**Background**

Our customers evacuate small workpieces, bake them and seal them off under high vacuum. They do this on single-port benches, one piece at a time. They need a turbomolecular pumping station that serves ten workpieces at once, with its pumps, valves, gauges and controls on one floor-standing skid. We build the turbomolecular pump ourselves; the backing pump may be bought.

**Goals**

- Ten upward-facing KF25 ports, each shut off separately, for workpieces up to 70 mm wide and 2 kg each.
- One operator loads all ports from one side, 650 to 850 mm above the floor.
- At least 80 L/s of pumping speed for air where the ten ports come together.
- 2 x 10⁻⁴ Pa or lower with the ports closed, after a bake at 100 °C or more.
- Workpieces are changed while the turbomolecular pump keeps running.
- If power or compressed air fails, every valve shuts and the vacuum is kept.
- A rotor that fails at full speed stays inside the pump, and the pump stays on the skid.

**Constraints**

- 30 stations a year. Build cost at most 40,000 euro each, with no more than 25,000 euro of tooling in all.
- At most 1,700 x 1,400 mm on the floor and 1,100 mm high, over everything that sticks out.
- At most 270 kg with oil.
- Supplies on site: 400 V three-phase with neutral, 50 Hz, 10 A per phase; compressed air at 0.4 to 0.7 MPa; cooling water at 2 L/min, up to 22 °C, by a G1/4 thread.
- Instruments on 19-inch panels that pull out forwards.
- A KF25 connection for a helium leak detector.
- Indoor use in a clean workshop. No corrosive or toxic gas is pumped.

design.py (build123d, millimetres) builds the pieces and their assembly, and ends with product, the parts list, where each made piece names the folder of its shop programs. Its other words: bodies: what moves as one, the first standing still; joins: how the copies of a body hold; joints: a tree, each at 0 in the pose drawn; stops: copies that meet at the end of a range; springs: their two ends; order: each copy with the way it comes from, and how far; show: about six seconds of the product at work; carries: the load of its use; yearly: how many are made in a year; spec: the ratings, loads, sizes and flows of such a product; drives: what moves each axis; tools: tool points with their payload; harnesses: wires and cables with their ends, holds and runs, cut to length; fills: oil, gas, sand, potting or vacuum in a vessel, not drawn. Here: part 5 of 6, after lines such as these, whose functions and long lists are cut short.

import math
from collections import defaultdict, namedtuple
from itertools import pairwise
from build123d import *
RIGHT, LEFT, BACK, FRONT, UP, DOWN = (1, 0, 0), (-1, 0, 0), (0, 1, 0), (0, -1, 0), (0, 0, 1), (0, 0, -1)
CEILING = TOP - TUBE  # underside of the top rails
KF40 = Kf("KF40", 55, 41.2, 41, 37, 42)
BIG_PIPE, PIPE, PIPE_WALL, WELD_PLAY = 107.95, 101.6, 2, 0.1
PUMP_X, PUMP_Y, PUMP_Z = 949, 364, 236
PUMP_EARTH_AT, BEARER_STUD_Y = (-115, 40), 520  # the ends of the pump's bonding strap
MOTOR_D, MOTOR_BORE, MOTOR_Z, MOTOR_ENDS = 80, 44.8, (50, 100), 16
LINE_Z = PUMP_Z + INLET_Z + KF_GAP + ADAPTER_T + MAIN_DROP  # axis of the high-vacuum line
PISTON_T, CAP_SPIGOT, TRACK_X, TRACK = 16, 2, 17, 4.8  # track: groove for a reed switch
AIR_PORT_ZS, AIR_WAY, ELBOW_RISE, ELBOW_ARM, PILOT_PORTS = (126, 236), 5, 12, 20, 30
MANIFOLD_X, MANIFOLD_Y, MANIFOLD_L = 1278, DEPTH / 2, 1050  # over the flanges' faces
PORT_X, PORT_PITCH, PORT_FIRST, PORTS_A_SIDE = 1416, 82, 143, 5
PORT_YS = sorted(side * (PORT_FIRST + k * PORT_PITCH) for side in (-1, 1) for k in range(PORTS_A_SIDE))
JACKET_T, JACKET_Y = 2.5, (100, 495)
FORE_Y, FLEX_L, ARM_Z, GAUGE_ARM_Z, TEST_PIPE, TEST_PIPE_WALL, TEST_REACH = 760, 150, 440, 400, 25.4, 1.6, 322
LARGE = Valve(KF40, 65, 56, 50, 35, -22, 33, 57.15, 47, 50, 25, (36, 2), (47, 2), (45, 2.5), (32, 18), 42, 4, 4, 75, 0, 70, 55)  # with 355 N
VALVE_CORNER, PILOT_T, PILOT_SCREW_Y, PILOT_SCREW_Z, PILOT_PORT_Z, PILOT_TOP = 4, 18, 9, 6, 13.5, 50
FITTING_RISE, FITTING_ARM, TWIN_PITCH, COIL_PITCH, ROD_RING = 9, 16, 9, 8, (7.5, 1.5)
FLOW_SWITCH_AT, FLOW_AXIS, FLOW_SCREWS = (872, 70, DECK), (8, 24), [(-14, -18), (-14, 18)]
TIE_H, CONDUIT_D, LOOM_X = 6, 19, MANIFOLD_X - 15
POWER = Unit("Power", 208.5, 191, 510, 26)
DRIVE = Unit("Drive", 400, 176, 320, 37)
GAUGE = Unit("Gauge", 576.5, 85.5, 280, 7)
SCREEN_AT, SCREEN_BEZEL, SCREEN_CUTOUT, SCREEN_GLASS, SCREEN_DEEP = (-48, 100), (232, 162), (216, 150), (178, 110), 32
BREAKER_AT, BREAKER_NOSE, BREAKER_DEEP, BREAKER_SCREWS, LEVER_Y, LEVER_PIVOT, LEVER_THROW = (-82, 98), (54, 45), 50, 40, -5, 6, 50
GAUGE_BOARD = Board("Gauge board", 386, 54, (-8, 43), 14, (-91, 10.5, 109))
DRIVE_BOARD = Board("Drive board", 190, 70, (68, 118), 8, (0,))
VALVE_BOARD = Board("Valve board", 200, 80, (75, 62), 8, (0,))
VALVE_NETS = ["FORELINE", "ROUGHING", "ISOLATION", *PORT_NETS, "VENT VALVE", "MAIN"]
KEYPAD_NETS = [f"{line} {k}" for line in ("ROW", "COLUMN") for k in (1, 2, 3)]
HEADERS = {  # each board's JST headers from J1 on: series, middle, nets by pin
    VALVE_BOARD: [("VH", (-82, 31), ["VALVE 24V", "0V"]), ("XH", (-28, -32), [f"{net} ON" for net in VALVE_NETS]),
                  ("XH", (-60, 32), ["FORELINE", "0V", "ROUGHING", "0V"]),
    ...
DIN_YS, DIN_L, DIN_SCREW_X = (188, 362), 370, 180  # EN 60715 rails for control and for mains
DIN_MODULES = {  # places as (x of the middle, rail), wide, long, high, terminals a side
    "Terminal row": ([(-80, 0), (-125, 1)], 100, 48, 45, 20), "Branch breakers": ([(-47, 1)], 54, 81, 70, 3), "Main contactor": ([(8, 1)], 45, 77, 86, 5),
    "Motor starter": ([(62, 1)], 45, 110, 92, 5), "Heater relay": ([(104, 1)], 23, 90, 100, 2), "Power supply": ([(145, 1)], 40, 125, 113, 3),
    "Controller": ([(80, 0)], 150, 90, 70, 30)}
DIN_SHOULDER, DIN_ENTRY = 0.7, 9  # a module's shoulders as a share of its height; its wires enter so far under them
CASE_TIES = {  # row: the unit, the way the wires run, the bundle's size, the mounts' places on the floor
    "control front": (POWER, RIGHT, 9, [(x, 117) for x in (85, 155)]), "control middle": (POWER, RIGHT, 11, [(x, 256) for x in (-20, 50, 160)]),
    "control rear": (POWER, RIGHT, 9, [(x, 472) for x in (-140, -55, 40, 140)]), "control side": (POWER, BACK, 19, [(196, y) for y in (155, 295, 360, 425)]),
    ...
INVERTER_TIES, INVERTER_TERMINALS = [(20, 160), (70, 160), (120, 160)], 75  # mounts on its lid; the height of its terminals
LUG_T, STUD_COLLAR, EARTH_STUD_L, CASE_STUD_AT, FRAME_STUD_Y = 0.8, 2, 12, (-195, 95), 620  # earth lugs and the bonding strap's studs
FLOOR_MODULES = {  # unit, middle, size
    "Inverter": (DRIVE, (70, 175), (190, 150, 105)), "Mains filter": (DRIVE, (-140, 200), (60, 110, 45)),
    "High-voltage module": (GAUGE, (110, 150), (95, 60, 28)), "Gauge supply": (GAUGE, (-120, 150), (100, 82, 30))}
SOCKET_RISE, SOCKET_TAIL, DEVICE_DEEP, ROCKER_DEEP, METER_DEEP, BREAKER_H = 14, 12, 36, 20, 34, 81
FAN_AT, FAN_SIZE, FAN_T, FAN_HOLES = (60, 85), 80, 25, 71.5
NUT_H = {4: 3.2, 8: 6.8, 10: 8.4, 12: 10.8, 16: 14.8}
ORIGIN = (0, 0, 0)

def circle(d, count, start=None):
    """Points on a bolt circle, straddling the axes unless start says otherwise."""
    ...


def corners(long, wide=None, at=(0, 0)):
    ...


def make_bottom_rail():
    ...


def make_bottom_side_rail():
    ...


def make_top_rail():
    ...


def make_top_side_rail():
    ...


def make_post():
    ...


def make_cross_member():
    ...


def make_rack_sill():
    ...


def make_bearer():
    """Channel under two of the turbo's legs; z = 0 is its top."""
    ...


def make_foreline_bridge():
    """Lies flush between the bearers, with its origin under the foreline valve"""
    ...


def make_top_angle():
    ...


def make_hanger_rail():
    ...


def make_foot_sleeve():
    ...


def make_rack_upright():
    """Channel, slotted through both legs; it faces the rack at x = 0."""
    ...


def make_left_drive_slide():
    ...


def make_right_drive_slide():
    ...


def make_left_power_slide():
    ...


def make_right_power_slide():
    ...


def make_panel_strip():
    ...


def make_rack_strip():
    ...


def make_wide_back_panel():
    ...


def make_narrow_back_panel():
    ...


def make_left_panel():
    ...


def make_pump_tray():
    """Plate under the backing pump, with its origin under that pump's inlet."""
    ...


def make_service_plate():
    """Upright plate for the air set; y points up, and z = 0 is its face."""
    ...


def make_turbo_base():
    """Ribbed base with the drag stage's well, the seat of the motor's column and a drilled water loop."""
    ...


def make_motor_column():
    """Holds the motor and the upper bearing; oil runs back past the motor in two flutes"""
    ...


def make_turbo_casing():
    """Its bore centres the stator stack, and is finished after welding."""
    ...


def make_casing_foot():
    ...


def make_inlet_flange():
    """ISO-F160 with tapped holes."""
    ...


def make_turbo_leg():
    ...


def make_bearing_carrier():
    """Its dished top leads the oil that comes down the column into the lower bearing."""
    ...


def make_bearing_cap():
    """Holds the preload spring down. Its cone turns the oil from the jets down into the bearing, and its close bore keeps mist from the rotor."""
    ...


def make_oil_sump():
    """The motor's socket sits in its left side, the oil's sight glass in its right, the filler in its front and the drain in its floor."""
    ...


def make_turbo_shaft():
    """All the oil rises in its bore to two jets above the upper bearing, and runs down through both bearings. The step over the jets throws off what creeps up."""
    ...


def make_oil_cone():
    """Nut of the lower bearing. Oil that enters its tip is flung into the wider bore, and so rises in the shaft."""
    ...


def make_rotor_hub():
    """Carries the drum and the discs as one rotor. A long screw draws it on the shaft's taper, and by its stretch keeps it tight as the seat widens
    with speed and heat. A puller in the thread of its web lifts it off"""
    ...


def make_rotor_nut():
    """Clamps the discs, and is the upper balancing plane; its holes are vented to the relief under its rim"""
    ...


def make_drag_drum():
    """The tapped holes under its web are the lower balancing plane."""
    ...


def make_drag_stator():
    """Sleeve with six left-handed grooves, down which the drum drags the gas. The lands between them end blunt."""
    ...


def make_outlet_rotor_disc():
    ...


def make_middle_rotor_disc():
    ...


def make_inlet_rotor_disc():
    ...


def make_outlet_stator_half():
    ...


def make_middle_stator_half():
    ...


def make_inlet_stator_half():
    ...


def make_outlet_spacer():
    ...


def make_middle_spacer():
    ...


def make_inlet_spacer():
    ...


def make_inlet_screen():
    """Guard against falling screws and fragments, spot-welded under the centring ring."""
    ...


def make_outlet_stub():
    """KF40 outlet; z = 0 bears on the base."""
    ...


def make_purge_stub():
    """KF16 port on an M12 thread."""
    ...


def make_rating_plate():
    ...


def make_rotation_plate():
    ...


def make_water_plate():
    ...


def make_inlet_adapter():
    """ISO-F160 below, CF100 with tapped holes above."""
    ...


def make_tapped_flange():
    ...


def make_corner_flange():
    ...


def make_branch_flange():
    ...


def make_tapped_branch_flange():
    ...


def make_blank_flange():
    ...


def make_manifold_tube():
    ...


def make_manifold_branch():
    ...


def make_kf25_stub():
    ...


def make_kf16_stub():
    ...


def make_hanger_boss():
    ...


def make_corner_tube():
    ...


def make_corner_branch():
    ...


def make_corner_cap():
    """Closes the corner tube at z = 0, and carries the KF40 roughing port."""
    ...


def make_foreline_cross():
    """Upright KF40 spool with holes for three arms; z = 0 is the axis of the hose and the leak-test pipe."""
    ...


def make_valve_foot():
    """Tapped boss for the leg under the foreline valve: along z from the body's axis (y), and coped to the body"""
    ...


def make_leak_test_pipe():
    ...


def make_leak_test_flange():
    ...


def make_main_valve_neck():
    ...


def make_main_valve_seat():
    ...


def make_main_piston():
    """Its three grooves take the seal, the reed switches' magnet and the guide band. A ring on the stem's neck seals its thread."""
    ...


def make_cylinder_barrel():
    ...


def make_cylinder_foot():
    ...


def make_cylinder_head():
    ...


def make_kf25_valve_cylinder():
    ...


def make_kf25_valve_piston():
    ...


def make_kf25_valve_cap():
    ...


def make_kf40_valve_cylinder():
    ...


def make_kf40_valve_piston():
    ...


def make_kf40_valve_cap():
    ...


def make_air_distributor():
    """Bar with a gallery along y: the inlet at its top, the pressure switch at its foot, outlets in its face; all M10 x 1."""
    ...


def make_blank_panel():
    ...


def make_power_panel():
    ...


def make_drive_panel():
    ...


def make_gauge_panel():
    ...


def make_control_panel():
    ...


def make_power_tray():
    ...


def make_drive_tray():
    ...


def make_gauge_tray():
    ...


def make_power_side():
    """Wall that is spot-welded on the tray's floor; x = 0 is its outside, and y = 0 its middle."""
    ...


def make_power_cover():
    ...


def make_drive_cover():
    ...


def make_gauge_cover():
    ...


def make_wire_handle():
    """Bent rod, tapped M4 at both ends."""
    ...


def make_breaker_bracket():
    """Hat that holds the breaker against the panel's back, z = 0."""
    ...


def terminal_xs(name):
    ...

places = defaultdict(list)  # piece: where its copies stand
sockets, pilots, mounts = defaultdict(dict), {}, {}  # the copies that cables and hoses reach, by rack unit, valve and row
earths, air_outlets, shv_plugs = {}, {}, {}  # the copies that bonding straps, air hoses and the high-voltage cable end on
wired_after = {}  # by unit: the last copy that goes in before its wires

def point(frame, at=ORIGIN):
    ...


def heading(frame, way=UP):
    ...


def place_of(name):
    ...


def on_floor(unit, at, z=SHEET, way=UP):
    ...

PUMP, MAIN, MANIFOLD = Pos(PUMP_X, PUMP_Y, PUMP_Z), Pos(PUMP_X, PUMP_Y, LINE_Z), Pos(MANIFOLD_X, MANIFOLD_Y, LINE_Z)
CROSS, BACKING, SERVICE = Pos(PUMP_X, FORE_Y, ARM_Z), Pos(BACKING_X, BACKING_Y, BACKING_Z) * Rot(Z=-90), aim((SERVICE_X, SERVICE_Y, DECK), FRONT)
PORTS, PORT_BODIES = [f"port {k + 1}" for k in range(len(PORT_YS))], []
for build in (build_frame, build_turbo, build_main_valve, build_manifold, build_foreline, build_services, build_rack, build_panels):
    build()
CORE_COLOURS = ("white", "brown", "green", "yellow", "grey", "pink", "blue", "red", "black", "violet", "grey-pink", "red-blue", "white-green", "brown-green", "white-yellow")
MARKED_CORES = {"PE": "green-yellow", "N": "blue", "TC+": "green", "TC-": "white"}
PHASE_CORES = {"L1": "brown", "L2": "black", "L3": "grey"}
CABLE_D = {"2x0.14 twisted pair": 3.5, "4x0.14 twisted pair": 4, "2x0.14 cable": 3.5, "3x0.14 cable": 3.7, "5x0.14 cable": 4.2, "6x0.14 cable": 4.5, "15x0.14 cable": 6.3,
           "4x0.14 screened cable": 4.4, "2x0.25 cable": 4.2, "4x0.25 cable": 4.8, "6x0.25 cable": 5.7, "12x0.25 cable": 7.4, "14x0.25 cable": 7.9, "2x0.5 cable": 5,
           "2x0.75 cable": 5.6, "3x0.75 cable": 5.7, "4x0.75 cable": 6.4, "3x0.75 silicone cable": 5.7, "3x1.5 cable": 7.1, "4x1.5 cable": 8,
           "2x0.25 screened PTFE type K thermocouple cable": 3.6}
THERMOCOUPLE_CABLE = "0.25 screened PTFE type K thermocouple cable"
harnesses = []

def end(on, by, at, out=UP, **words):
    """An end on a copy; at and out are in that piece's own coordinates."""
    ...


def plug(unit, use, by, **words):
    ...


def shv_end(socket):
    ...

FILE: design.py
def straight(fitting):
    return end(fitting, "fitting", (0, 0, ELBOW_ARM))


def elbow(number):
    return end(f"Air elbow-{number}", "fitting", (ELBOW_ARM, 0, ELBOW_RISE), RIGHT)


def coil_lead(valve, z=0):
    """Both terminals of a pilot's coil, or the one that lies at z from their middle."""
    return end(pilots[valve][0], "screw", (-PILOT_T / 2, 11, 34 + z), BACK, pitch=COIL_PITCH, row=heading(place_of(pilots[valve][0])))


def air_mouth(valve, y=0):
    return end(pilots[valve][1], "fitting", (FITTING_ARM, y, FITTING_RISE), RIGHT)


def on_mount(row, k, d, aside=0):
    """A tie on the kth mount of a row, round a bundle d across."""
    frame = place_of(mounts[row][k])
    return {"tie": mounts[row][k], "at": point(frame, (0, aside, TIE_H + d / 2)), "along": heading(frame, RIGHT)}


def tie(on, at, along):
    return {"tie": on, "at": list(at), "along": list(along)}


def taped(on, at, along):
    return {"by": "tape", "on": on, "at": list(at), "along": list(along)}


def past_cross(side, d):
    """What rises beside the foreline cross is taped to the front (-1) or back (1) of the leak-test pipe, outside the clamps."""
    return taped("Leak test pipe-1", point(CROSS, (KF40.outside / 2 + 15, side * (TEST_PIPE + d) / 2, 0)), UP)


def cores(amps, *nets):
    colours, marked = ("brown", "white", "blue", "black", "grey", "pink"), {**MARKED_CORES, **PHASE_CORES}
    return [[net, str(k + 1), str(k + 1), marked.get(net, colours[k]), amps * (net != "PE")] for k, net in enumerate(nets) if net]


def power_pins(*nets):
    """The nets on the six contacts of a power plug."""
    return [*nets[:2], "PE", *nets[2:], *[None] * (5 - len(nets))]


def line(name, kind, d, first, last, way, wires=None, **words):
    """A harness of one cable or hose; way holds its free lengths, points and ties in turn."""
    holds = {f"t{k}": item for k, item in enumerate(way) if isinstance(item, dict)}
    run = ["a", *[f"t{k}" if isinstance(item, dict) else item for k, item in enumerate(way)], "b"]
    harnesses.append({"name": name, "ends": {"a": first, "b": last}, "holds": holds, "runs": [run], "wires": [],
                      "cables": [{"kind": kind, "d": d, "from": "a", "to": "b", **({"cores": wires} if wires else {}), **words}]})


def loom_way(aside):
    """From the power unit's rear, in a loop for pulling the unit out, and up to the front top rail."""
    loop = [(487, 635, 225), (500, 615, 165), (522, 540, 148)]
    rise = [(550, 450, 162), (568, 395, 184), (572, 350, 216), (572, 298, 289), (572, 240, 400), (572, 187, 514), (572, 153, 626), (574, 128, 700), (582, 105, 770),
            (612, 60, 825)]
    return [[x + aside, y, z] for x, y, z in loop] + [[x, y - aside, z - aside] for x, y, z in rise]


def sheathed_cable(kind, first, last, wires):
    """A cable whose cores are (net, pin, pin, amps): coloured to HD 308 for mains, to DIN 47100 for signals."""
    colours = iter(("brown", "black", "grey") if float(kind.split()[0]) >= 0.75 else CORE_COLOURS)
    name = f"{len(wires)}x{kind}"
    return {"kind": name, "d": CABLE_D[name], "from": first, "to": last,
            "cores": [[net, str(a), str(b), MARKED_CORES.get(net.split()[-1]) or next(colours), amps * (net != "PE")] for net, a, b, amps in wires]}


def control_cable(first, last, nets, amps, start=1):
    """At its first end the pins count from start."""
    return sheathed_cable("0.25 cable", first, last, [(net, start + k, k + 1, amps[k]) for k, net in enumerate(nets)])


def wire_valves():
    """Two cables in one conduit. One serves the main valve's pilot and reed switches. The other's cores run on under the hanger rail,
    and drop to the pilots in heat-proof sleeves; the ports' return is linked from coil to coil."""
    coils, ys = [*PORTS, "vent valve"], [MANIFOLD_Y + y for y in PORT_YS]
    neighbours = list(pairwise(zip(PORTS, ys)))
    main_nets = {"main": ["MAIN", "0V"], "shut": ["SHUT", "+24V"], "open": ["OPEN", "+24V"]}
    ends = {"plug": plug(POWER, "valves", "M23 19"), "jacket": {"by": "strip", "at": [LOOM_X, 100, CEILING - 13], "along": BACK},
            "common": {"by": "splice", "at": [LOOM_X, 180, CEILING - 10], "along": BACK},
            "main jacket": {"by": "strip", "at": [835, 255, 850], "along": BACK}, "main": end("Main pilot coil-1", "screw", (-70, 0, -86), LEFT),
            **{state: end(f"Reed switch-{k + 1}", "lead", (0, TRACK / 2, 0), BACK) for k, state in enumerate(("shut", "open"))},
            **{port: coil_lead(port, COIL_PITCH / 2) for port in PORTS}, **{f"{port} return": coil_lead(port, -COIL_PITCH / 2) for port in PORTS},
            "vent valve": coil_lead("vent valve")}
    holds = {**{f"top {k}": on_mount("top", k, CONDUIT_D, CONDUIT_D / 2) for k in range(4)}, **{f"over {port}": on_mount("ports", k, 6) for k, port in enumerate(PORTS)},
             "pilot fork": {"at": [835, 280, 850], "along": BACK}, "reed fork": {"at": [925, 428, 868], "along": RIGHT}}

    def drop(port, y, last, length):
        led = [[x, y + PORT_PITCH / 2, z] for x, z in ((1305, 825), (1350, 765), (1400, 705), (1438, 660))]
        return {"via": [f"over {port}", length, *led, last], "cover": "sleeve"}

    runs = [{"via": ["plug", 1250, *loom_way(10), "top 0", 146, "top 1", 146, "top 2", 146, "top 3", 185, [1235, 32, 846], "jacket"], "cover": "grey conduit 15"},
            ["jacket", 40, "over port 1", 42, "common", 42, "over port 2"],
            *[{"via": [f"over {a}", y1 - y0 + 1, f"over {b}"], "cover": "sleeve"} for (a, y0), (b, y1) in neighbours[1:]],
            *[[f"{a} return", y1 - y0 + 65, [1452, (y0 + y1) / 2, 660], [1448, y1, 686], [1449, y1 + 26, 672], f"{b} return"] for (a, y0), (b, y1) in neighbours],
            *[drop(port, y, port, 345) for port, y in zip(PORTS, ys)], drop("port 1", ys[0] - 5, "port 1 return", 335),
            {"via": ["over port 5", 440, [1325, 530, 800], [1355, 540, 700], [1340, 510, 590], "vent valve"], "cover": "sleeve"},
            ["top 1", 275, [880, 45, 845], [850, 150, 845], "main jacket"], ["main jacket", 26, "pilot fork"],
            {"via": ["pilot fork", 205, [850, 390, 858], "reed fork"], "cover": "sleeve"}, ["pilot fork", 55, "main"], ["reed fork", 60, "shut"], ["reed fork", 80, "open"]]
    wires = [[valve.upper(), f"jacket.{k + 1}", f"{valve}.1", f"0.25 mm2 {CORE_COLOURS[k]}", 0.1] for k, valve in enumerate(coils)]
    wires += [["0V", "jacket.12", "common.1", f"0.25 mm2 {CORE_COLOURS[11]}", 1.1], ["0V", "common.1", "vent valve.2", "AWG22 red", 0.1]]
    wires += [["0V", f"{a}.1", f"{b}.1", "AWG22 red", 1] for a, b in pairwise(["common", *(f"{port} return" for port in PORTS)])]
    for k, (name, pin, net) in enumerate((name, pin, net) for name, nets in main_nets.items() for pin, net in enumerate(nets, 1)):
        wires.append([net, f"main jacket.{k + 1}", f"{name}.{pin}", f"0.25 mm2 {CORE_COLOURS[k]}", 0.1])
    cables = [control_cable("plug", "jacket", [*map(str.upper, coils), "0V"], [0.1] * len(coils) + [1.1]),
              control_cable("plug", "main jacket", sum(main_nets.values(), []), [0.1] * 6, start=13)]
    harnesses.append({"name": "Valve loom", "ends": ends, "holds": holds, "runs": runs, "wires": wires, "cables": cables})

def wire_heaters():
    """One cable feeds the front jacket's terminals, and a second links the rear jacket to them. The thermocouple's own lead runs unbroken to its plug."""
    top, (loop, fork, *way) = BIG_PIPE / 2 + JACKET_T, loom_way(-10)
    ends = {"plug": plug(POWER, "heaters", "M23 6"), "front": end("Front heater jacket-1", "screw", (0, -370, top)),
            "rear": end("Rear heater jacket-1", "screw", (0, 115, top)),
            "sensor plug": plug(POWER, "thermocouple", "M12 4"), "sensor": end("Front heater jacket-1", "lead", (0, -400, top))}
    holds = {**{f"top {k}": on_mount("top", k, CONDUIT_D, -CONDUIT_D / 2) for k in range(4)}, "fork": {"at": fork, "along": [0.2, -0.8, -0.55]},
             **{f"hanger {k}": on_mount("hanger", k, 6 if k else CONDUIT_D, -2) for k in range(4)}}
    runs = [["plug", 140, loop, "fork"], ["sensor plug", 210, [445, 625, 280], [470, 645, 215], "fork"],
            {"via": ["fork", 1115, *way, "top 0", 146, "top 1", 146, "top 2", 146, "top 3", 205, [1212, 62, 846], "hanger 0"], "cover": "grey conduit 15"},
            ["hanger 0", 150, "front"], ["hanger 0", 135, "sensor"], ["front", 165, "hanger 1", 146, "hanger 2", 146, "hanger 3", 185, "rear"]]
    cables = [sheathed_cable("0.75 silicone cable", a, b, [(net, pin, pin, amps) for pin, net in enumerate(power_pins("BAKE", "N"), 1) if net])
              for a, b, amps in (("plug", "front", 2.6), ("front", "rear", 1.3))]
    cables.append(sheathed_cable(THERMOCOUPLE_CABLE, "sensor plug", "sensor", [(net, pin, pin, 0.001) for pin, net in enumerate(("TC+", "TC-"), 1)]))
    harnesses.append({"name": "Heater loom", "ends": ends, "holds": holds, "runs": runs, "wires": [], "cables": cables})


def wire_pumps():
    nets = power_pins("U", "V", "W", "T1", "T2")
    leads = {**dict.fromkeys("UVW", ("AWG20 PTFE white", 5)), "PE": ("AWG20 PTFE green-yellow", 0), **dict.fromkeys(("T1", "T2"), ("AWG26 PTFE blue", 0))}
    line("Turbo motor cable", "7x1 screened cable", 9.4, plug(DRIVE, "motor", "M23 7", exit=RIGHT), end("Motor feedthrough-1", "M17 7", (0, 0, 18)),
         [560, [560, 370, 486], [598, 370, 430], [615, 368, 360], [646, 366, 279], [703, 364, 228], [773, 364, 208]], cores(5, *nets))
    # The motor's own leads lie in the sump
    ends = {"motor": end("Turbo motor stator-1", "lead", (0, 28, MOTOR_Z[0] - MOTOR_ENDS), DOWN),
            "pins": end("Motor feedthrough-1", "solder", (0, 0, -10), DOWN, pitch=2, row=UP)}
    harnesses.append({"name": "Turbo motor leads", "after": "Bearing cap-1", "ends": ends, "holds": {},
                      "runs": [{"via": ["motor", 125, *[point(PUMP, at) for at in ((0, 28, 0), (8, 24, -14), (12, 22, -30), (0, 26, -38), (-15, 18, -34))], "pins"],
                                "dressed": True}],
                      "wires": [[net, f"motor.{k + 1}", f"pins.{k + 1}", *leads[net]] for k, net in enumerate(nets)]})
    line("Backing pump cable", "4x0.75 cable", 6.4, plug(POWER, "backing pump", "M23 6"), end("Backing terminal box-1", "lead", (0, 78, 112)),
         [410, [495, 632, 272], [570, 625, 235], [640, 640, 255], [632, 675, 350]], cores(1.5, *power_pins("L1", "L2", "L3")))
    ends = {"plug": plug(POWER, "foreline", "M12 4"), "foreline": coil_lead("foreline valve"), "roughing": coil_lead("roughing valve")}
    holds = {"cross": on_mount("cross", 0, 9), **{f"bearer {k}": on_mount("bearer", k, 9) for k in range(2)},
             "spool": past_cross(-1, 4.2),
             "valve": taped("KF40 valve body-2", (PUMP_X + LARGE.body / 2 + 3, FORE_Y, LINE_Z + 3), (-0.1, 0, 1))}
    runs = [{"via": ["plug", 455, [410, 600, 225], [470, 545, 195], [560, 450, 205], [620, 375, 180], "cross", 338, [800, 360, 172],
                     [835, 440, 170], "bearer 0", 146, "bearer 1"], "cover": "grey sleeve"},
            ["bearer 1", 200, "foreline"],
            ["bearer 1", 385, [885, 760, 185], [955, 730, 215], [994, 738, 300], "spool", 275, [1010, 750, 570], [1000, 756, 640], "valve", 125, [998, 775, 750], "roughing"]]
    cables = [control_cable("plug", valve, [valve.upper(), "0V"], [0.1] * 2, start=2 * k + 1) for k, valve in enumerate(("foreline", "roughing"))]
    harnesses.append({"name": "Foreline valve cable", "ends": ends, "holds": holds, "runs": runs, "wires": [], "cables": cables})
    line("Isolation valve cable", "2x0.25 cable", 4, plug(POWER, "isolation valve", "M12 4"), coil_lead("isolation valve"),
         [340, [495, 630, 320], [570, 690, 375], on_mount("terminal box", 0, 4), 310, [665, 875, 445], [680, 955, 515]], cores(0.1, "ISOLATION", "0V"))


def wire_sensors():
    gauge = cores(0.05, "+24V", "0V", "SIGNAL", "RETURN")
    rise = [[460, 375, 690], [485, 300, 780], [530, 205, 830], [578, 135, 842], [600, 65, 866]]
    line("Manifold Pirani cable", "4x0.25 screened cable", 5.3, plug(GAUGE, "manifold Pirani", "M12 4"), end("Pirani head-1", "M8 4", (0, 0, 108)),
         [600, *rise, on_mount("top inside", 0, 5.3, 3), 261, on_mount("top inside", 1, 5.3, 3), 271, on_mount("top inside", 2, 5.3, 3), 960, [1270, 50, 850],
          [1345, 66, 780], [1372, 84, 660], [1381, 115, 533], [1366, 130, 460], [1303, 130, 405], [1230, 130, 386], [1171, 130, 407], [1148, 132, 465]], gauge)
    line("Ion gauge cable", "high-voltage coax", 5, shv_end(sockets[GAUGE]["ion gauge"]), shv_end("Ion gauge-1"),
         [630, *[[x - 4, y + 14, z + 4] for x, y, z in rise], on_mount("top inside", 0, 5, -3), 261, on_mount("top inside", 1, 5, -3), 415, [1130, 55, 872],
          [1215, 95, 868], on_mount("hanger", 0, 5, 8), 146, on_mount("hanger", 1, 5, 4), 146, on_mount("hanger", 2, 5, 4), 128], amps=0.001)
    line("Foreline Pirani cable", "4x0.25 screened cable", 5.3, plug(GAUGE, "foreline Pirani", "M12 4"), end("Pirani head-2", "M8 4", (0, 0, 108)),
         [1065, [345, 400, 560], [380, 480, 415], [500, 490, 402], [640, 520, 345], [790, 640, 220], [850, 850, 175], on_mount("bearer", 2, 5.3, 9), 345,
          [885, 1020, 260], [935, 1010, 385]], gauge)
    line("Flow switch cable", "2x0.25 grey cable", 4, plug(POWER, "water", "M12 4"), end("Flow switch-1", "lead", (FLOW_AXIS[0] - 56, 0, FLOW_AXIS[1] + 4), LEFT),
         [590, [380, 610, 215], [480, 560, 185], [572, 400, 168], [578, 300, 170], on_mount("sill", 0, 4), 220, [574, 120, 170], [585, 60, 170],
          on_mount("front", 0, 4), 166, on_mount("front", 1, 4), 85], cores(0.01, "+24V", "FLOW"))
    line("Pressure switch cable", "2x0.25 cable", 4, plug(POWER, "air", "M12 4"), end("Pressure switch-1", "lead", (0, 0, 26)),
         [385, [465, 630, 315], [520, 720, 225], on_mount("tray edge", 0, 4), 141, on_mount("tray edge", 1, 4), 185, [470, 1085, 158], [460, 1135, 148]],
         cores(0.01, "+24V", "AIR"))


def wire_rack():
    """The leads behind the rack"""
    line("Mains lead", "5x2.5 cable", 10.6, plug(POWER, "mains", "M23 6"), {"by": "open", "at": [112, 690, 90], "out": UP}, [225],
         cores(7, *power_pins("L1", "L2", "L3", "N")))
    for unit, amps, length in ((DRIVE, 4, 350), (GAUGE, 0.2, 440)):
        use = unit.name.lower()
        for name, kind, d, by, key, wires in (("mains lead", "3x0.75 cable", 5.7, "M12 power", f"{use} mains", cores(amps, "L", "PE", "N")),
                                              ("data cable", "4x0.25 screened cable", 5.3, "M12 4", use, cores(0.05, "A", "B", "0V", "INTERLOCK"))):
            x = place_of(sockets[unit][key]).position.X
            line(f"{unit.name} {name}", kind, d, plug(POWER, key, by), plug(unit, key, by), [length, [x, 610, 400], [x, 540, 455]], wires)
    for use, d, length, last, wires in (("screen", 5.3, 330, end("Touch screen-1", "D-sub 9", (-40, -40, -SCREEN_DEEP), DOWN, row=RIGHT),
                                         cores(0.25, "+24V", "A", "0V", "B")),
                                        ("stop", 4, 590, end("Stop switch-1", "solder", (0, 0, -38), DOWN, pitch=5, row=RIGHT), cores(0.5, "+24V", "STOP"))):
        x = place_of(sockets[POWER][use]).position.X
        held = on_mount("upright", 0, d, 3 if use == "screen" else -3)
        line(f"{use.capitalize()} cable", f"{len(wires)}x0.25 cable", d, plug(POWER, use, "M12 4"), last,
             [540, [x, 605, 395], [x, 520, 450], [60, 345, 560], held, length, [90, 240, 745]], wires)


# ---------------------------------------------------------------- Wiring inside the rack units
# A branch: the tie or end that it starts at, its free length, where it ends, the nets by pin, what they carry, and points that it is led by.
Tap = namedtuple("Tap", "start length end nets amps led", defaults=[()])
Pin = namedtuple("Pin", "net tap number")


def pins_at(on, by, spots, out):
    """An end with a place for each pin, in that piece's own coordinates."""
    middle = [sum(axis) / len(spots) for axis in zip(*spots.values())]
    return end(on, by, middle, out, pins={str(pin): point(place_of(on), spot) for pin, spot in spots.items()})


def in_row(on, by, at, out, pitch, nets, along=RIGHT):
    spots = {k + 1: tuple(Vector(at) + Vector(along) * pitch * (k - (len(nets) - 1) / 2)) for k, net in enumerate(nets) if net}
    return pins_at(on, by, spots, out), nets


def terminals(on, side, nets):
    """A rail module's terminals on its FRONT or BACK, from the left."""
    name = on.rsplit("-", 1)[0]
    _, _, long, high, _ = DIN_MODULES[name]
    spots = {k + 1: (x, side[1] * long / 2, DIN_SHOULDER * high - DIN_ENTRY) for k, (x, net) in enumerate(zip(terminal_xs(name), nets)) if net}
    return pins_at(on, "ferrule", spots, side), nets


def tails(unit, use, nets):
    """The solder cups behind a socket."""
    on = sockets[unit][use]
    cups = circle(16 if on.startswith("Power") else 8, len(nets))
    return pins_at(on, "solder", {k + 1: (*cup, -SOCKET_TAIL) for k, (cup, net) in enumerate(zip(cups, nets)) if net}, DOWN), nets


def header(board, number):
    return {"board": f"{board.name}-1", "ref": f"J{number}", "keyed": "marked housings, leads cut to length"}, HEADERS[board][number - 1][2]


def earth_lug(unit, use="earth", out=RIGHT):
    nut = sockets[unit][use]
    return end(nut, "ring M4", (0, 0, NUT_H[4]), out, row=heading(place_of(nut))), ["PE"]


def wire_colour(net, mains):
    return MARKED_CORES.get(net.split()[-1]) or ("brown" if mains else "black" if net == "0V" else "red" if "24V" in net else "white")


def case_loom(name, unit, size, taps, links=(), sheathed=(), fork=None):
    """A tied loom. Each net runs from its terminal blocks to every other pin, or else from its first pin to the others.
    A branch starts at a tie, "row 1", halfway to the next, "row 1+", or at the "fork", beyond which the nets are linked on from pin to pin.
    links: runs from one row of ties to another; sheathed: cables as (from, to, kind, nets); fork: the end that feeds it, the free length from there, its place and way."""
    ties = {branch.start for branch in taps.values()} | {tie_name for link in links for tie_name in link[::2]}
    holds, runs = {}, [list(link) for link in links]
    for row, (_, _, d, spots) in CASE_TIES.items():
        if any(tie_name.startswith(row) for tie_name in ties):
            points = {f"{row} {k}": on_mount(row, k, d) for k in range(len(spots))}
            for (first, a), (_, b) in pairwise(list(points.items())):
                if f"{first}+" in ties:
                    points[f"{first}+"] = {"at": [sum(axis) / 2 for axis in zip(a["at"], b["at"])], "along": a["along"]}
            holds.update(points)
            runs += [[a, math.ceil(1.01 * math.dist(points[a]["at"], points[b]["at"])), b] for a, b in pairwise(sorted(points))]
    pins = [Pin(net, key, k) for key, branch in taps.items() for k, net in enumerate(branch.nets, 1) if net]
    free = [pin for pin in pins if taps[pin.tap].start != "fork"]

    def take(net, key):
        """The next pin of that net which no cable has taken."""
        return free.pop(next(k for k, pin in enumerate(free) if pin[:2] == (net, key))).number

    def amps(net, a, b):
        return min(taps[a].amps, taps[b].amps, 0.1 if net in VALVE_NETS else math.inf) * (net != "PE")

    cables = [sheathed_cable(kind, a, b, [(net, take(net, a), take(net, b), amps(net, a, b)) for net in nets]) for a, b, kind, nets in sheathed]
    pairs = []
    for net in dict.fromkeys(pin.net for pin in free):
        blocks = [pin for pin in free if pin.net == net and pin.tap.startswith("blocks")]
        others = [pin for pin in free if pin.net == net and pin not in blocks]
        pairs += [(blocks[k], pin) for k, pin in enumerate(others)] if blocks else [(others[0], pin) for pin in others[1:]]
    if fork:
        feed, length, at, along = fork
        holds["fork"] = {"at": at, "along": along}
        runs.append([feed, length, "fork"])
        for first in (pin for pin in pins if pin.tap == feed):
            pairs += pairwise([first, *(pin for pin in pins if pin.net == first.net and taps[pin.tap].start == "fork")])
    wires = [[a.net, f"{a.tap}.{a.number}", f"{b.tap}.{b.number}", f"{size} {wire_colour(a.net, 'mm2' in size)}", amps(a.net, a.tap, b.tap)] for a, b in pairs]
    harnesses.append({"name": name, "after": wired_after[unit], "ends": {key: branch.end for key, branch in taps.items()}, "holds": holds,
                      "runs": runs + [[branch.start, branch.length, *branch.led, key] for key, branch in taps.items() if branch.start], "wires": wires, "cables": cables})


def jumper(name, unit, kind, amps, first, last, *way):
    """A cable from pin to pin; way holds the free lengths, and the tie between them if there is one."""
    (a, nets), (b, far_nets) = first, last
    far = [k for k, net in enumerate(far_nets, 1) if net]
    harnesses.append({"name": name, "after": wired_after[unit], "ends": {"a": a, "b": b}, "holds": {"tie": way[1]} if way[1:] else {},
                      "runs": [["a", *["tie" if isinstance(item, dict) else item for item in way], "b"]], "wires": [],
                      "cables": [sheathed_cable(kind, "a", "b", [(net, k + 1, far[k], amps) for k, net in enumerate(nets)])]})


def phases(stage):
    return [f"{stage} L{k}" for k in (1, 2, 3)]


def wire_power_mains():
    """Inlet, main breaker, terminal blocks. The 24 V supply and the gauge unit stay live when the contactor drops."""
    blocks = ["PE"] * 7 + ["N"] * 6 + ["LIVE L3"] * 2 + ["LIVE L2"] * 2 + ["LIVE L1"] * 2
    poles = {side: in_row("Main breaker-1", "ferrule", (0, way[1] * BREAKER_H / 2, -BREAKER_DEEP / 2), way, BREAKER_NOSE[0] / 3, phases(side))
             for side, way in (("INLET", BACK), ("LIVE", FRONT))}
    lamps = [in_row(f"Phase lamp-{k + 1}", "screw", (0, 0, -DEVICE_DEEP), DOWN, 7, [net, "N"]) for k, net in enumerate(phases("LIVE"))]
    lamp_cable = {"by": "strip", "at": point(on_floor(POWER, (40, 90), 60)), "along": RIGHT}
    case_loom("Power unit mains", POWER, "1.5 mm2", {
        "breaker in": Tap("mains front 0", 245, *poles["INLET"], 8, [point(on_floor(POWER, (BREAKER_AT[0] - 10, 90), 110))]),
        "breaker out": Tap("mains front 0", 115, *poles["LIVE"], 8),
        "lamps": Tap("mains front 1", 113, lamp_cable, [*phases("LIVE"), "N"], 0.01),
        "lamp 1": Tap("fork", 70, *lamps[0], 0.01),
        "lamp 2": Tap("fork", 80, *lamps[1], 0.01),
        "lamp 3": Tap("fork", 110, *lamps[2], 0.01),
        "blocks rear": Tap("mains rear 0+", 59, *terminals("Terminal row-2", BACK, blocks), 8),
        "blocks front": Tap("mains side 1", 140, *terminals("Terminal row-2", FRONT, blocks), 8),
        "contactor": Tap("mains rear 2", 75, *terminals("Main contactor-1", BACK, phases("LIVE")), 6),
        "starter": Tap("mains rear 4", 94, *terminals("Motor starter-1", BACK, phases("MOTOR")), 1.5),
        "branches": Tap("mains rear 1+", 52, *terminals("Branch breakers-1", BACK, ["CONTROL L", "DRIVE L", "HEATER L"]), 4),
        "relay": Tap("mains rear 3+", 75, *terminals("Heater relay-1", BACK, ["HEATER L", "BAKE"]), 2.6),
        "supply": Tap("mains rear 4", 90, *terminals("Power supply-1", BACK, ["CONTROL L", "N", "PE"]), 0.6),
        "inlet": Tap("mains side 2+", 155, *tails(POWER, "mains", power_pins(*phases("INLET"), "N")), 8),
        "gauge": Tap("mains rear 0+", 160, *tails(POWER, "gauge mains", ["CONTROL L", "PE", "N"]), 0.2),
        "drive": Tap("mains rear 1+", 160, *tails(POWER, "drive mains", ["DRIVE L", "PE", "N"]), 4),
        "heaters": Tap("mains rear 4", 90, *tails(POWER, "heaters", power_pins("BAKE", "N")), 2.6),
        "pump": Tap("mains rear 4", 145, *tails(POWER, "backing pump", power_pins(*phases("MOTOR"))), 1.5),
        "stud": Tap("mains rear 0+", 70, *earth_lug(POWER), 0),
        "panel": Tap("mains front 0", 135, *earth_lug(POWER, "panel earth", BACK), 0),
    }, links=[("mains front 0", 86, "mains side 0"), ("mains rear 0", 65, "mains side 3")],
        sheathed=[("inlet", "breaker in", "1.5 cable", phases("INLET")), ("breaker out", "blocks front", "1.5 cable", phases("LIVE")),
                  ("blocks front", "lamps", "1.5 cable", [*phases("LIVE"), "N"]), ("starter", "pump", "0.75 cable", phases("MOTOR"))],
        fork=("lamps", 20, point(on_floor(POWER, (60, 90), 60)), RIGHT))
    case_loom("Contactor links", POWER, "1.5 mm2", {
        "contactor": Tap("mains middle 0+", 61, *terminals("Main contactor-1", FRONT, phases("SWITCHED")), 6),
        "starter": Tap("mains middle 1", 75, *terminals("Motor starter-1", FRONT, phases("SWITCHED")), 1.5),
        "branches": Tap("mains middle 0", 60, *terminals("Branch breakers-1", FRONT, [None, *phases("SWITCHED")[1:]]), 4)})
    case_loom("Control feed", POWER, "1.5 mm2", {
        "blocks": Tap("", 0, *terminals("Terminal row-2", FRONT, [None] * len(blocks) + ["LIVE L1"]), 0.8),
        "branch": Tap("blocks", 51, *terminals("Branch breakers-1", FRONT, ["LIVE L1"]), 0.8)})


def wire_power_control():
    """24 V: the stop button feeds the contactor's coil, and the contactor's fourth pole feeds the valve board."""
    blocks, idle = ["+24V"] * 5 + ["0V"] * 6 + ["STOP"] * 3, [None] * 3
    rails, commands = ["+24V", "0V"], header(VALVE_BOARD, 2)
    leads = {"valves": ["SHUT", "+24V", "OPEN", "+24V"], "air": ["+24V", "AIR"], "water": ["+24V", "FLOW"], "thermocouple": ["TC+", "TC-"],
             "drive": ["DRIVE A", "DRIVE B", "0V", "DRIVE ON"], "gauge": ["GAUGE A", "GAUGE B", "0V", "GAUGE ON"], "screen": ["+24V", "SCREEN A", "0V", "SCREEN B"]}
    inputs = [*rails, "STOP", "TRIPPED", "MOTOR ON", "BAKE ON"]
    coils = {use: HEADERS[VALVE_BOARD][k][2] for k, use in enumerate(("foreline", "isolation", "valves"), 2)}
    case_loom("Power unit control", POWER, "AWG22", {
        "board supply": Tap("control middle 0", 200, *header(VALVE_BOARD, 1), 1.7, [point(on_floor(POWER, (-15, DIN_YS[0]), 45))]),
        "board foreline": Tap("control front 0", 115, *header(VALVE_BOARD, 3), 0.1),
        "board isolation": Tap("control front 1", 145, *header(VALVE_BOARD, 4), 0.1),
        "board valves": Tap("control side 0", 160, *header(VALVE_BOARD, 5), 1.1),
        "inputs": Tap("control middle 0", 60, *terminals("Controller-1", BACK, inputs), 0.6),
        "ports": Tap("control side 1", 155, *terminals("Controller-1", BACK, sum(leads.values(), [None] * len(inputs))), 0.25),
        "blocks": Tap("control middle 0", 100, *terminals("Terminal row-1", BACK, blocks), 3),
        "contactor front": Tap("control middle 0", 100, *terminals("Main contactor-1", FRONT, [*idle, "VALVE 24V", "STOP"]), 1.7),
        "starter front": Tap("control middle 1", 85, *terminals("Motor starter-1", FRONT, [*idle, "TRIPPED", "MOTOR ON"]), 0.2),
        "relay": Tap("control middle 1", 110, *terminals("Heater relay-1", FRONT, ["BAKE ON", "0V"]), 0.02),
        "supply": Tap("control middle 1+", 90, *terminals("Power supply-1", FRONT, rails), 3),
        "contactor rear": Tap("control rear 2", 95, *terminals("Main contactor-1", BACK, idle + rails), 1.7),
        "starter rear": Tap("control rear 3", 110, *terminals("Motor starter-1", BACK, idle + rails), 0.2),
        "valves": Tap("control side 3", 85, *tails(POWER, "valves", coils["valves"] + leads["valves"]), 1.1),
        "isolation": Tap("control side 3", 150, *tails(POWER, "isolation valve", coils["isolation"]), 0.1),
        "air": Tap("control side 3", 155, *tails(POWER, "air", leads["air"]), 0.01),
        "thermocouple": Tap("control side 3", 140, *tails(POWER, "thermocouple", leads["thermocouple"]), 0.01),
        "foreline": Tap("control rear 3", 60, *tails(POWER, "foreline", coils["foreline"]), 0.1),
        "water": Tap("control rear 3", 85, *tails(POWER, "water", leads["water"]), 0.01),
        "drive": Tap("control rear 2", 190, *tails(POWER, "drive", leads["drive"]), 0.05),
        "gauge": Tap("control rear 1", 175, *tails(POWER, "gauge", leads["gauge"]), 0.05),
        "screen": Tap("control rear 0", 175, *tails(POWER, "screen", leads["screen"]), 0.25),
        "stop": Tap("control rear 0", 180, *tails(POWER, "stop", ["+24V", "STOP"]), 0.2),
    }, links=[("control front 1", 65, "control side 0"), ("control middle 2", 65, "control side 1"), ("control rear 3", 85, "control side 3")],
        sheathed=[*[(f"board {use}", use, "0.25 cable", nets) for use, nets in coils.items()],
                  *[("ports", use, THERMOCOUPLE_CABLE if use == "thermocouple" else "0.14 twisted pair", nets) for use, nets in leads.items()],
                  *[("blocks", use, "0.5 cable", rails) for use in ("supply", "contactor rear", "starter rear")], ("blocks", "stop", "0.25 cable", ["+24V", "STOP"])])
    jumper("Valve commands", POWER, "0.14 cable", 0.01, commands, terminals("Controller-1", FRONT, commands[1]), 130)


def module_end(name, by, side, z, pitch, nets):
    """Terminals in the middle of one side of a module on the floor."""
    wide, long, _ = FLOOR_MODULES[name][2]
    return in_row(f"{name}-1", by, (side[0] * wide / 2, side[1] * long / 2, z), side, pitch, nets, BACK if side[0] else RIGHT)


def wire_drive_unit():
    tabs = pins_at("Drive switch-1", "spade 4.8", {k + 1: (*at, -ROCKER_DEEP) for k, at in enumerate(corners(11, 14))}, DOWN)
    case_loom("Drive unit mains", DRIVE, "0.75 mm2", {
        "stud": Tap("drive side 2", 135, *earth_lug(DRIVE), 0),
        "panel": Tap("drive side 0", 175, *earth_lug(DRIVE, "panel earth", BACK), 0),
        "inlet": Tap("drive side 2", 155, *tails(DRIVE, "drive mains", ["L", "PE", "N"]), 4),
        "filter in": Tap("drive side 2", 90, *module_end("Mains filter", "spade 4.8", BACK, 28, 15, ["L", "PE", "N"]), 4),
        "filter out": Tap("drive front 0", 155, *module_end("Mains filter", "spade 4.8", FRONT, 28, 15, ["FILTERED L", "FILTERED N"]), 4),
        "switch": Tap("drive front 1", 85, tabs, ["FILTERED L", "SWITCHED L", "FILTERED N", "SWITCHED N"], 4),
        "inverter": Tap("drive side 0+", 90, *module_end("Inverter", "ferrule", LEFT, INVERTER_TERMINALS, 7.5, ["SWITCHED L", "SWITCHED N", "PE"]), 4),
    }, links=[("drive side 0", 75, "drive front 0")],
        sheathed=[("filter out", "switch", "0.75 cable", ["FILTERED L", "FILTERED N"]), ("switch", "inverter", "0.75 cable", ["SWITCHED L", "SWITCHED N"])])
    motor, plugs = power_pins("U", "V", "W")[:4], [header(DRIVE_BOARD, k + 1) for k in range(len(HEADERS[DRIVE_BOARD]))]
    jumper("Inverter output", DRIVE, "0.75 cable", 5, module_end("Inverter", "ferrule", RIGHT, INVERTER_TERMINALS, 7.5, motor),
           tails(DRIVE, "motor", [*motor, None, None]), 170)
    jumper("Inverter control", DRIVE, "0.14 cable", 0.2, plugs[0], module_end("Inverter", "ferrule", FRONT, INVERTER_TERMINALS, 3.5, plugs[0][1]), 120)
    jumper("Drive data leads", DRIVE, "0.14 screened cable", 0.05, plugs[1], tails(DRIVE, "drive", plugs[1][1]), 165, on_mount("inverter", 0, 4.4), 160)
    jumper("Thermistor leads", DRIVE, "0.14 twisted pair", 0.001, plugs[2], tails(DRIVE, "motor", [None] * 4 + plugs[2][1]), 160, on_mount("inverter", 2, 3.5), 165)
    jumper("Fan leads", DRIVE, "0.14 cable", 0.1, plugs[3], in_row("Case fan-1", "lead", (24, FAN_SIZE / 2 - 3, FAN_T), UP, 1.5, plugs[3][1]), 160,
           on_mount("inverter", 1, 3.5), 140)
    jumper("Meter leads", DRIVE, "0.14 cable", 0.05, plugs[5], in_row("Speed meter-1", "lead", (0, 0, -METER_DEEP), DOWN, 2, plugs[5][1]), 115)
    jumper("Keypad tail", DRIVE, "0.14 cable", 0.001, plugs[6], in_row("Keypad-1", "lead", ORIGIN, DOWN, 2, KEYPAD_NETS), 115)
    buttons = {name: Tap("fork", length, *in_row(f"{name} button-1", "solder", (0, 0, -DEVICE_DEEP), DOWN, 6, [name.upper(), "0V"]), 0.01)
               for name, length in (("Start", 50), ("Halt", 55))}
    case_loom("Button leads", DRIVE, "AWG24", {"board": Tap("", 0, *plugs[4], 0.01), **buttons}, fork=("board", 55, point(on_floor(DRIVE, (36, 62), 72)), DOWN))


def wire_gauge_unit():
    case_loom("Gauge unit mains", GAUGE, "0.75 mm2", {
        "stud": Tap("gauge rear 0", 35, *earth_lug(GAUGE), 0),
        "panel": Tap("gauge side 0", 105, *earth_lug(GAUGE, "panel earth", LEFT), 0),
        "inlet": Tap("gauge rear 0+", 55, *tails(GAUGE, "gauge mains", ["L", "PE", "N"]), 0.2),
        "switch": Tap("gauge side 0", 50, *in_row("Gauge switch-1", "spade 4.8", (0, 0, -ROCKER_DEEP), DOWN, 8, ["L", "SWITCHED L"], BACK), 0.2),
        "supply": Tap("gauge rear 0+", 36, *module_end("Gauge supply", "ferrule", BACK, 18, 7.5, ["SWITCHED L", "N", "PE"]), 0.2),
    }, links=[("gauge rear 3", 80, "gauge side 1")])
    plugs = [header(GAUGE_BOARD, k + 1) for k in range(len(HEADERS[GAUGE_BOARD]))]
    jumper("Gauge supply leads", GAUGE, "0.25 cable", 0.4, plugs[0], module_end("Gauge supply", "ferrule", FRONT, 18, 7.5, plugs[0][1]), 105)
    jumper("Gauge data leads", GAUGE, "0.14 screened cable", 0.05, plugs[1], tails(GAUGE, "gauge", plugs[1][1]), 270)
    jumper("Manifold Pirani leads", GAUGE, "0.14 screened cable", 0.05, plugs[2], tails(GAUGE, "manifold Pirani", plugs[2][1]), 260)
    jumper("Foreline Pirani leads", GAUGE, "0.14 screened cable", 0.05, plugs[3], tails(GAUGE, "foreline Pirani", plugs[3][1]), 270)
    jumper("High-voltage control", GAUGE, "0.14 cable", 0.15, plugs[4], module_end("High-voltage module", "lead", FRONT, 18, 2, plugs[4][1]), 125)
    line("High-voltage lead", "high-voltage coax", 3, module_end("High-voltage module", "lead", BACK, 18, 0, ["HV"])[0],
         end(sockets[GAUGE]["ion gauge"], "solder", (0, 0, -SOCKET_TAIL), DOWN), [95], amps=0.001)
    harnesses[-1]["after"] = wired_after[GAUGE]


def bond_frame():
    """One strap hangs on the power unit as this slides in, and is then bolted to the frame. The other joins the turbo, and the pipework on it, to a bearer."""
    frame, case, bearer = (end(earths[on], "ring M4", (0, 0, STUD_COLLAR), out, row=heading(place_of(earths[on])))
                           for on, out in (("frame", BACK), ("case", BACK), ("bearer", LEFT)))
    harnesses.append({"name": "Bonding strap", "after": wired_after[POWER], "ends": {"frame": {**frame, "after": "@power unit"}, "case": case}, "holds": {},
                      "runs": [["case", 210, "frame"]], "wires": [["PE", "case.1", "frame.1", "4 mm2 green-yellow", 0]]})
    pump = end("Turbo base-1", "ring M4", (*PUMP_EARTH_AT, 0), LEFT, row=DOWN)
    harnesses.append({"name": "Pump bonding strap", "after": wired_after["turbo pump"], "ends": {"pump": pump, "bearer": bearer}, "holds": {},
                      "runs": [["pump", 175, "bearer"]], "wires": [["PE", "pump.1", "bearer.1", "4 mm2 green-yellow", 0]]})


# ---------------------------------------------------------------- Water and air
def lay_water():
    line("Water feed", "black PU hose 8x5", 8, straight("Water fitting-3"), straight("Water fitting-1"), [135])
    line("Water return", "white PU hose 8x5", 8, straight("Water fitting-2"), {"by": "open", "at": [935, 32, 76], "out": [0.15, 0.65, 0.75]}, [284, [985, 160, 230]])


def lay_port_air():
    """Nine tubes link the ports' pilots, to and fro between the two groups, in a bundle that hangs under the row."""
    sag = [(170, 590), (255, 569), (340, 552), (425, 536), (510, 520), (690, 496), (770, 490), (850, 496), (930, 524), (1000, 570)]  # y and z, one for each port
    forks = range(1, len(sag) - 1)
    holds = {f"fork {k}": {"at": [PORT_X + 46, *sag[k]], "along": [0, *(b - a for a, b in zip(sag[k - 1], sag[k + 1]))]} for k in forks}
    runs = [{"via": [f"fork {k}", round(math.dist(sag[k], sag[k + 1])) + 1, f"fork {k + 1}"], "cover": "red ties"} for k in forks[:-1]]
    ends, cables = {}, []
    chain = [k + side for k in range(PORTS_A_SIDE) for side in (0, PORTS_A_SIDE)]
    for a, b in zip(chain, chain[1:]):
        for k, mouth, y in ((a, f"in {a + 1}", TWIN_PITCH / 2), (b, f"out {b + 1}", -TWIN_PITCH / 2)):
            fork = f"fork {min(max(k, forks[0]), forks[-1])}"
            ends[mouth] = air_mouth(PORTS[k], y if k else 0)
            runs.append([fork, round(1.13 * math.dist(holds[fork]["at"], ends[mouth]["at"])), mouth])
        cables.append({"kind": "white PU hose 4x2.5", "d": 4, "from": f"in {a + 1}", "to": f"out {b + 1}"})
    harnesses.append({"name": "Port air tubes", "ends": ends, "holds": holds, "runs": runs, "wires": [], "cables": cables})


def lay_air():
    line("Regulator tube", "black PU hose 6x4", 6, elbow(4), straight("Air fitting-1"), [185, [400, 1145, 440], [435, 1150, 470]])
    line("Cylinder tube", "white PU hose 6x4", 6, elbow(1), elbow(2), [40])
    users = {"ports": air_mouth(PORTS[-1], TWIN_PITCH / 2), **{name: air_mouth(f"{name} valve") for name in ("foreline", "vent", "roughing")}, "main": elbow(3)}
    ends = {**users, **{f"to {name}": straight(air_outlets[name]) for name in users}}
    holds = {**{f"tray {k}": on_mount("tray", k, 12) for k in range(2)}, **{f"back {k}": on_mount("back", k, 4) for k in range(3)}, "bearer": on_mount("bearer", 2, 11),
             "spool": past_cross(1, 10), "pipe": tie("Leak test pipe-1", (1120, FORE_Y, ARM_Z + TEST_PIPE / 2 + 2), RIGHT),
             "corner": taped("Corner tube-1", (PUMP_X - 28.5, 570, LINE_Z + 49.4), BACK),
             "fork": {"at": [460, 1078, 205], "along": [0.1, 0.4, -0.9]}, "valve": taped("KF40 valve body-2", (PUMP_X - LARGE.body / 2 - 5, FORE_Y, LINE_Z), UP)}
    runs = [*[[f"to {name}", 72 + 22 * k, "fork"] for k, name in enumerate(users)],
            {"via": ["fork", 150, [478, 1110, 180], [515, 1146, 182], "tray 0", 201, "tray 1", 290, [850, 1100, 185], "bearer"], "cover": "ties"},
            ["tray 1", 190, [880, 1150, 172], "back 0", 208, [1030, 1152, 170], "back 1", 161, "back 2", 590, [1400, 1130, 210], [1432, 1112, 330],
             [1432, 1105, 480], "ports"], ["bearer", 170, [900, 880, 205], "foreline"], ["bearer", 420, [900, 885, 215], [985, 870, 235], [998, 790, 320], "spool"],
            ["spool", 165, [1025, 772, 478], "pipe", 500, [1230, 700, 460], [1270, 480, 450], [1278, 430, 480], "vent"],
            ["spool", 305, [965, 805, 530], [912, 785, 605], "valve"], ["valve", 170, [915, 800, 800], "roughing"],
            ["valve", 255, [912, 735, 760], "corner", 320, [895, 480, 800], [880, 420, 885], "main"]]
    cables = [{"kind": "black PU hose 6x4" if name == "main" else "black PU hose 4x2.5", "d": 6 if name == "main" else 4, "from": f"to {name}", "to": name}
              for name in users]
    harnesses.append({"name": "Air supply", "ends": ends, "holds": holds, "runs": runs, "wires": [], "cables": cables})
    line("Isolation valve tube", "black PU hose 4x2.5", 4, straight(air_outlets["isolation"]), air_mouth("isolation valve"),
         [370, [490, 1060, 420], [550, 1020, 560]])


for lay in (wire_pumps, wire_valves, wire_heaters, wire_sensors, wire_rack, wire_power_mains, wire_power_control, wire_drive_unit, wire_gauge_unit, bond_frame,
            lay_water, lay_port_air, lay_air):
    lay()


def copies(name, piece):
    return [at * piece for at in places[name]]


if __name__ == "__main__":
    assembly = Compound(children=[
        *copies("Bottom rail", make_bottom_rail()),  # Bottom rail
        *copies("Bottom side rail", make_bottom_side_rail()),  # Bottom side rail
        *copies("Top rail", make_top_rail()),  # Top rail
        *copies("Top side rail", make_top_side_rail()),  # Top side rail
        *copies("Post", make_post()),  # Post
        *copies("Cross member", make_cross_member()),  # Cross member
        *copies("Rack sill", make_rack_sill()),  # Rack sill
        *copies("Bearer", make_bearer()),  # Bearer
        *copies("Foreline bridge", make_foreline_bridge()),  # Foreline bridge
        *copies("Top angle", make_top_angle()),  # Top angle
        *copies("Hanger rail", make_hanger_rail()),  # Hanger rail
        *copies("Foot sleeve", make_foot_sleeve()),  # Foot sleeve
        *copies("Rack upright", make_rack_upright()),  # Rack upright
        *copies("Panel strip", make_panel_strip()),  # Panel strip
        *copies("Rack strip", make_rack_strip()),  # Rack strip
        *copies("Pump tray", make_pump_tray()),  # Pump tray
        *copies("Service plate", make_service_plate()),  # Service plate
        *copies("Wide back panel", make_wide_back_panel()),  # Wide back panel
        *copies("Narrow back panel", make_narrow_back_panel()),  # Narrow back panel
        *copies("Left panel", make_left_panel()),  # Left panel
        *copies("Left drive slide", make_left_drive_slide()),  # Left drive slide
        *copies("Right drive slide", make_right_drive_slide()),  # Right drive slide
        *copies("Left power slide", make_left_power_slide()),  # Left power slide
        *copies("Right power slide", make_right_power_slide()),  # Right power slide
        *copies("Breaker bracket", make_breaker_bracket()),  # Breaker bracket
        *copies("Drive tray", make_drive_tray()),  # Drive tray
        *copies("Gauge tray", make_gauge_tray()),  # Gauge tray
        *copies("Power tray", make_power_tray()),  # Power tray
        *copies("Power side", make_power_side()),  # Power side
        *copies("Power cover", make_power_cover()),  # Power cover
        *copies("Drive cover", make_drive_cover()),  # Drive cover
        *copies("Gauge cover", make_gauge_cover()),  # Gauge cover
        *copies("Wire handle", make_wire_handle()),  # Wire handle
        *copies("Power panel", make_power_panel()),  # Power panel
        *copies("Drive panel", make_drive_panel()),  # Drive panel
        *copies("Control panel", make_control_panel()),  # Control panel
        *copies("Blank panel", make_blank_panel()),  # Blank panel
        *copies("Gauge panel", make_gauge_panel()),  # Gauge panel
        *copies("Turbo base", make_turbo_base()),  # Turbo base
        *copies("Motor column", make_motor_column()),  # Motor column
        *copies("Turbo leg", make_turbo_leg()),  # Turbo leg
        *copies("Bearing carrier", make_bearing_carrier()),  # Bearing carrier
        *copies("Bearing cap", make_bearing_cap()),  # Bearing cap
        *copies("Oil sump", make_oil_sump()),  # Oil sump
        *copies("Drag stator", make_drag_stator()),  # Drag stator
        *copies("Outlet stator half", make_outlet_stator_half()),  # Outlet stator half
        *copies("Middle stator half", make_middle_stator_half()),  # Middle stator half
        *copies("Inlet stator half", make_inlet_stator_half()),  # Inlet stator half
        *copies("Outlet spacer", make_outlet_spacer()),  # Outlet spacer
        *copies("Middle spacer", make_middle_spacer()),  # Middle spacer
        *copies("Inlet spacer", make_inlet_spacer()),  # Inlet spacer
        *copies("Main piston", make_main_piston()),  # Main piston
        *copies("Cylinder barrel", make_cylinder_barrel()),  # Cylinder barrel
        *copies("KF25 valve piston", make_kf25_valve_piston()),  # KF25 valve piston
        *copies("KF40 valve piston", make_kf40_valve_piston()),  # KF40 valve piston
        *copies("Air distributor", make_air_distributor()),  # Air distributor
        *copies("Cylinder foot", make_cylinder_foot()),  # Cylinder foot
        *copies("Cylinder head", make_cylinder_head()),  # Cylinder head
        *copies("KF25 valve cylinder", make_kf25_valve_cylinder()),  # KF25 valve cylinder
        *copies("KF40 valve cylinder", make_kf40_valve_cylinder()),  # KF40 valve cylinder
        *copies("KF25 valve cap", make_kf25_valve_cap()),  # KF25 valve cap
        *copies("KF40 valve cap", make_kf40_valve_cap()),  # KF40 valve cap
        *copies("Drag drum", make_drag_drum()),  # Drag drum
        *copies("Outlet rotor disc", make_outlet_rotor_disc()),  # Outlet rotor disc
        *copies("Middle rotor disc", make_middle_rotor_disc()),  # Middle rotor disc
        *copies("Inlet rotor disc", make_inlet_rotor_disc()),  # Inlet rotor disc
        *copies("Rating plate", make_rating_plate()),  # Rating plate
        *copies("Rotation plate", make_rotation_plate()),  # Rotation plate
        *copies("Water plate", make_water_plate()),  # Water plate
        *copies("Turbo shaft", make_turbo_shaft()),  # Turbo shaft
        *copies("Oil cone", make_oil_cone()),  # Oil cone
        *copies("Rotor hub", make_rotor_hub()),  # Rotor hub
        *copies("Rotor nut", make_rotor_nut()),  # Rotor nut
        *copies("Turbo casing", make_turbo_casing()),  # Turbo casing
        *copies("Casing foot", make_casing_foot()),  # Casing foot
        *copies("Inlet flange", make_inlet_flange()),  # Inlet flange
        *copies("Inlet screen", make_inlet_screen()),  # Inlet screen
        *copies("Outlet stub", make_outlet_stub()),  # Outlet stub
        *copies("Purge stub", make_purge_stub()),  # Purge stub
        *copies("Inlet adapter", make_inlet_adapter()),  # Inlet adapter

        *copies("Tapped flange", make_tapped_flange()),  # Tapped flange
        *copies("Corner flange", make_corner_flange()),  # Corner flange
        *copies("Branch flange", make_branch_flange()),  # Branch flange
        *copies("Tapped branch flange", make_tapped_branch_flange()),  # Tapped branch flange
        *copies("Blank flange", make_blank_flange()),  # Blank flange
        *copies("Manifold tube", make_manifold_tube()),  # Manifold tube
        *copies("Manifold branch", make_manifold_branch()),  # Manifold branch
        *copies("KF25 stub", make_kf25_stub()),  # KF25 stub
        *copies("KF16 stub", make_kf16_stub()),  # KF16 stub
        *copies("Hanger boss", make_hanger_boss()),  # Hanger boss
        *copies("Corner tube", make_corner_tube()),  # Corner tube
        *copies("Corner branch", make_corner_branch()),  # Corner branch
        *copies("Corner cap", make_corner_cap()),  # Corner cap
        *copies("Foreline cross", make_foreline_cross()),  # Foreline cross
        *copies("Valve foot", make_valve_foot()),  # Valve foot
        *copies("Leak test pipe", make_leak_test_pipe()),  # Leak test pipe
        *copies("Leak test flange", make_leak_test_flange()),  # Leak test flange
        *copies("Main valve neck", make_main_valve_neck()),  # Main valve neck
        *copies("Main valve seat", make_main_valve_seat()),  # Main valve seat
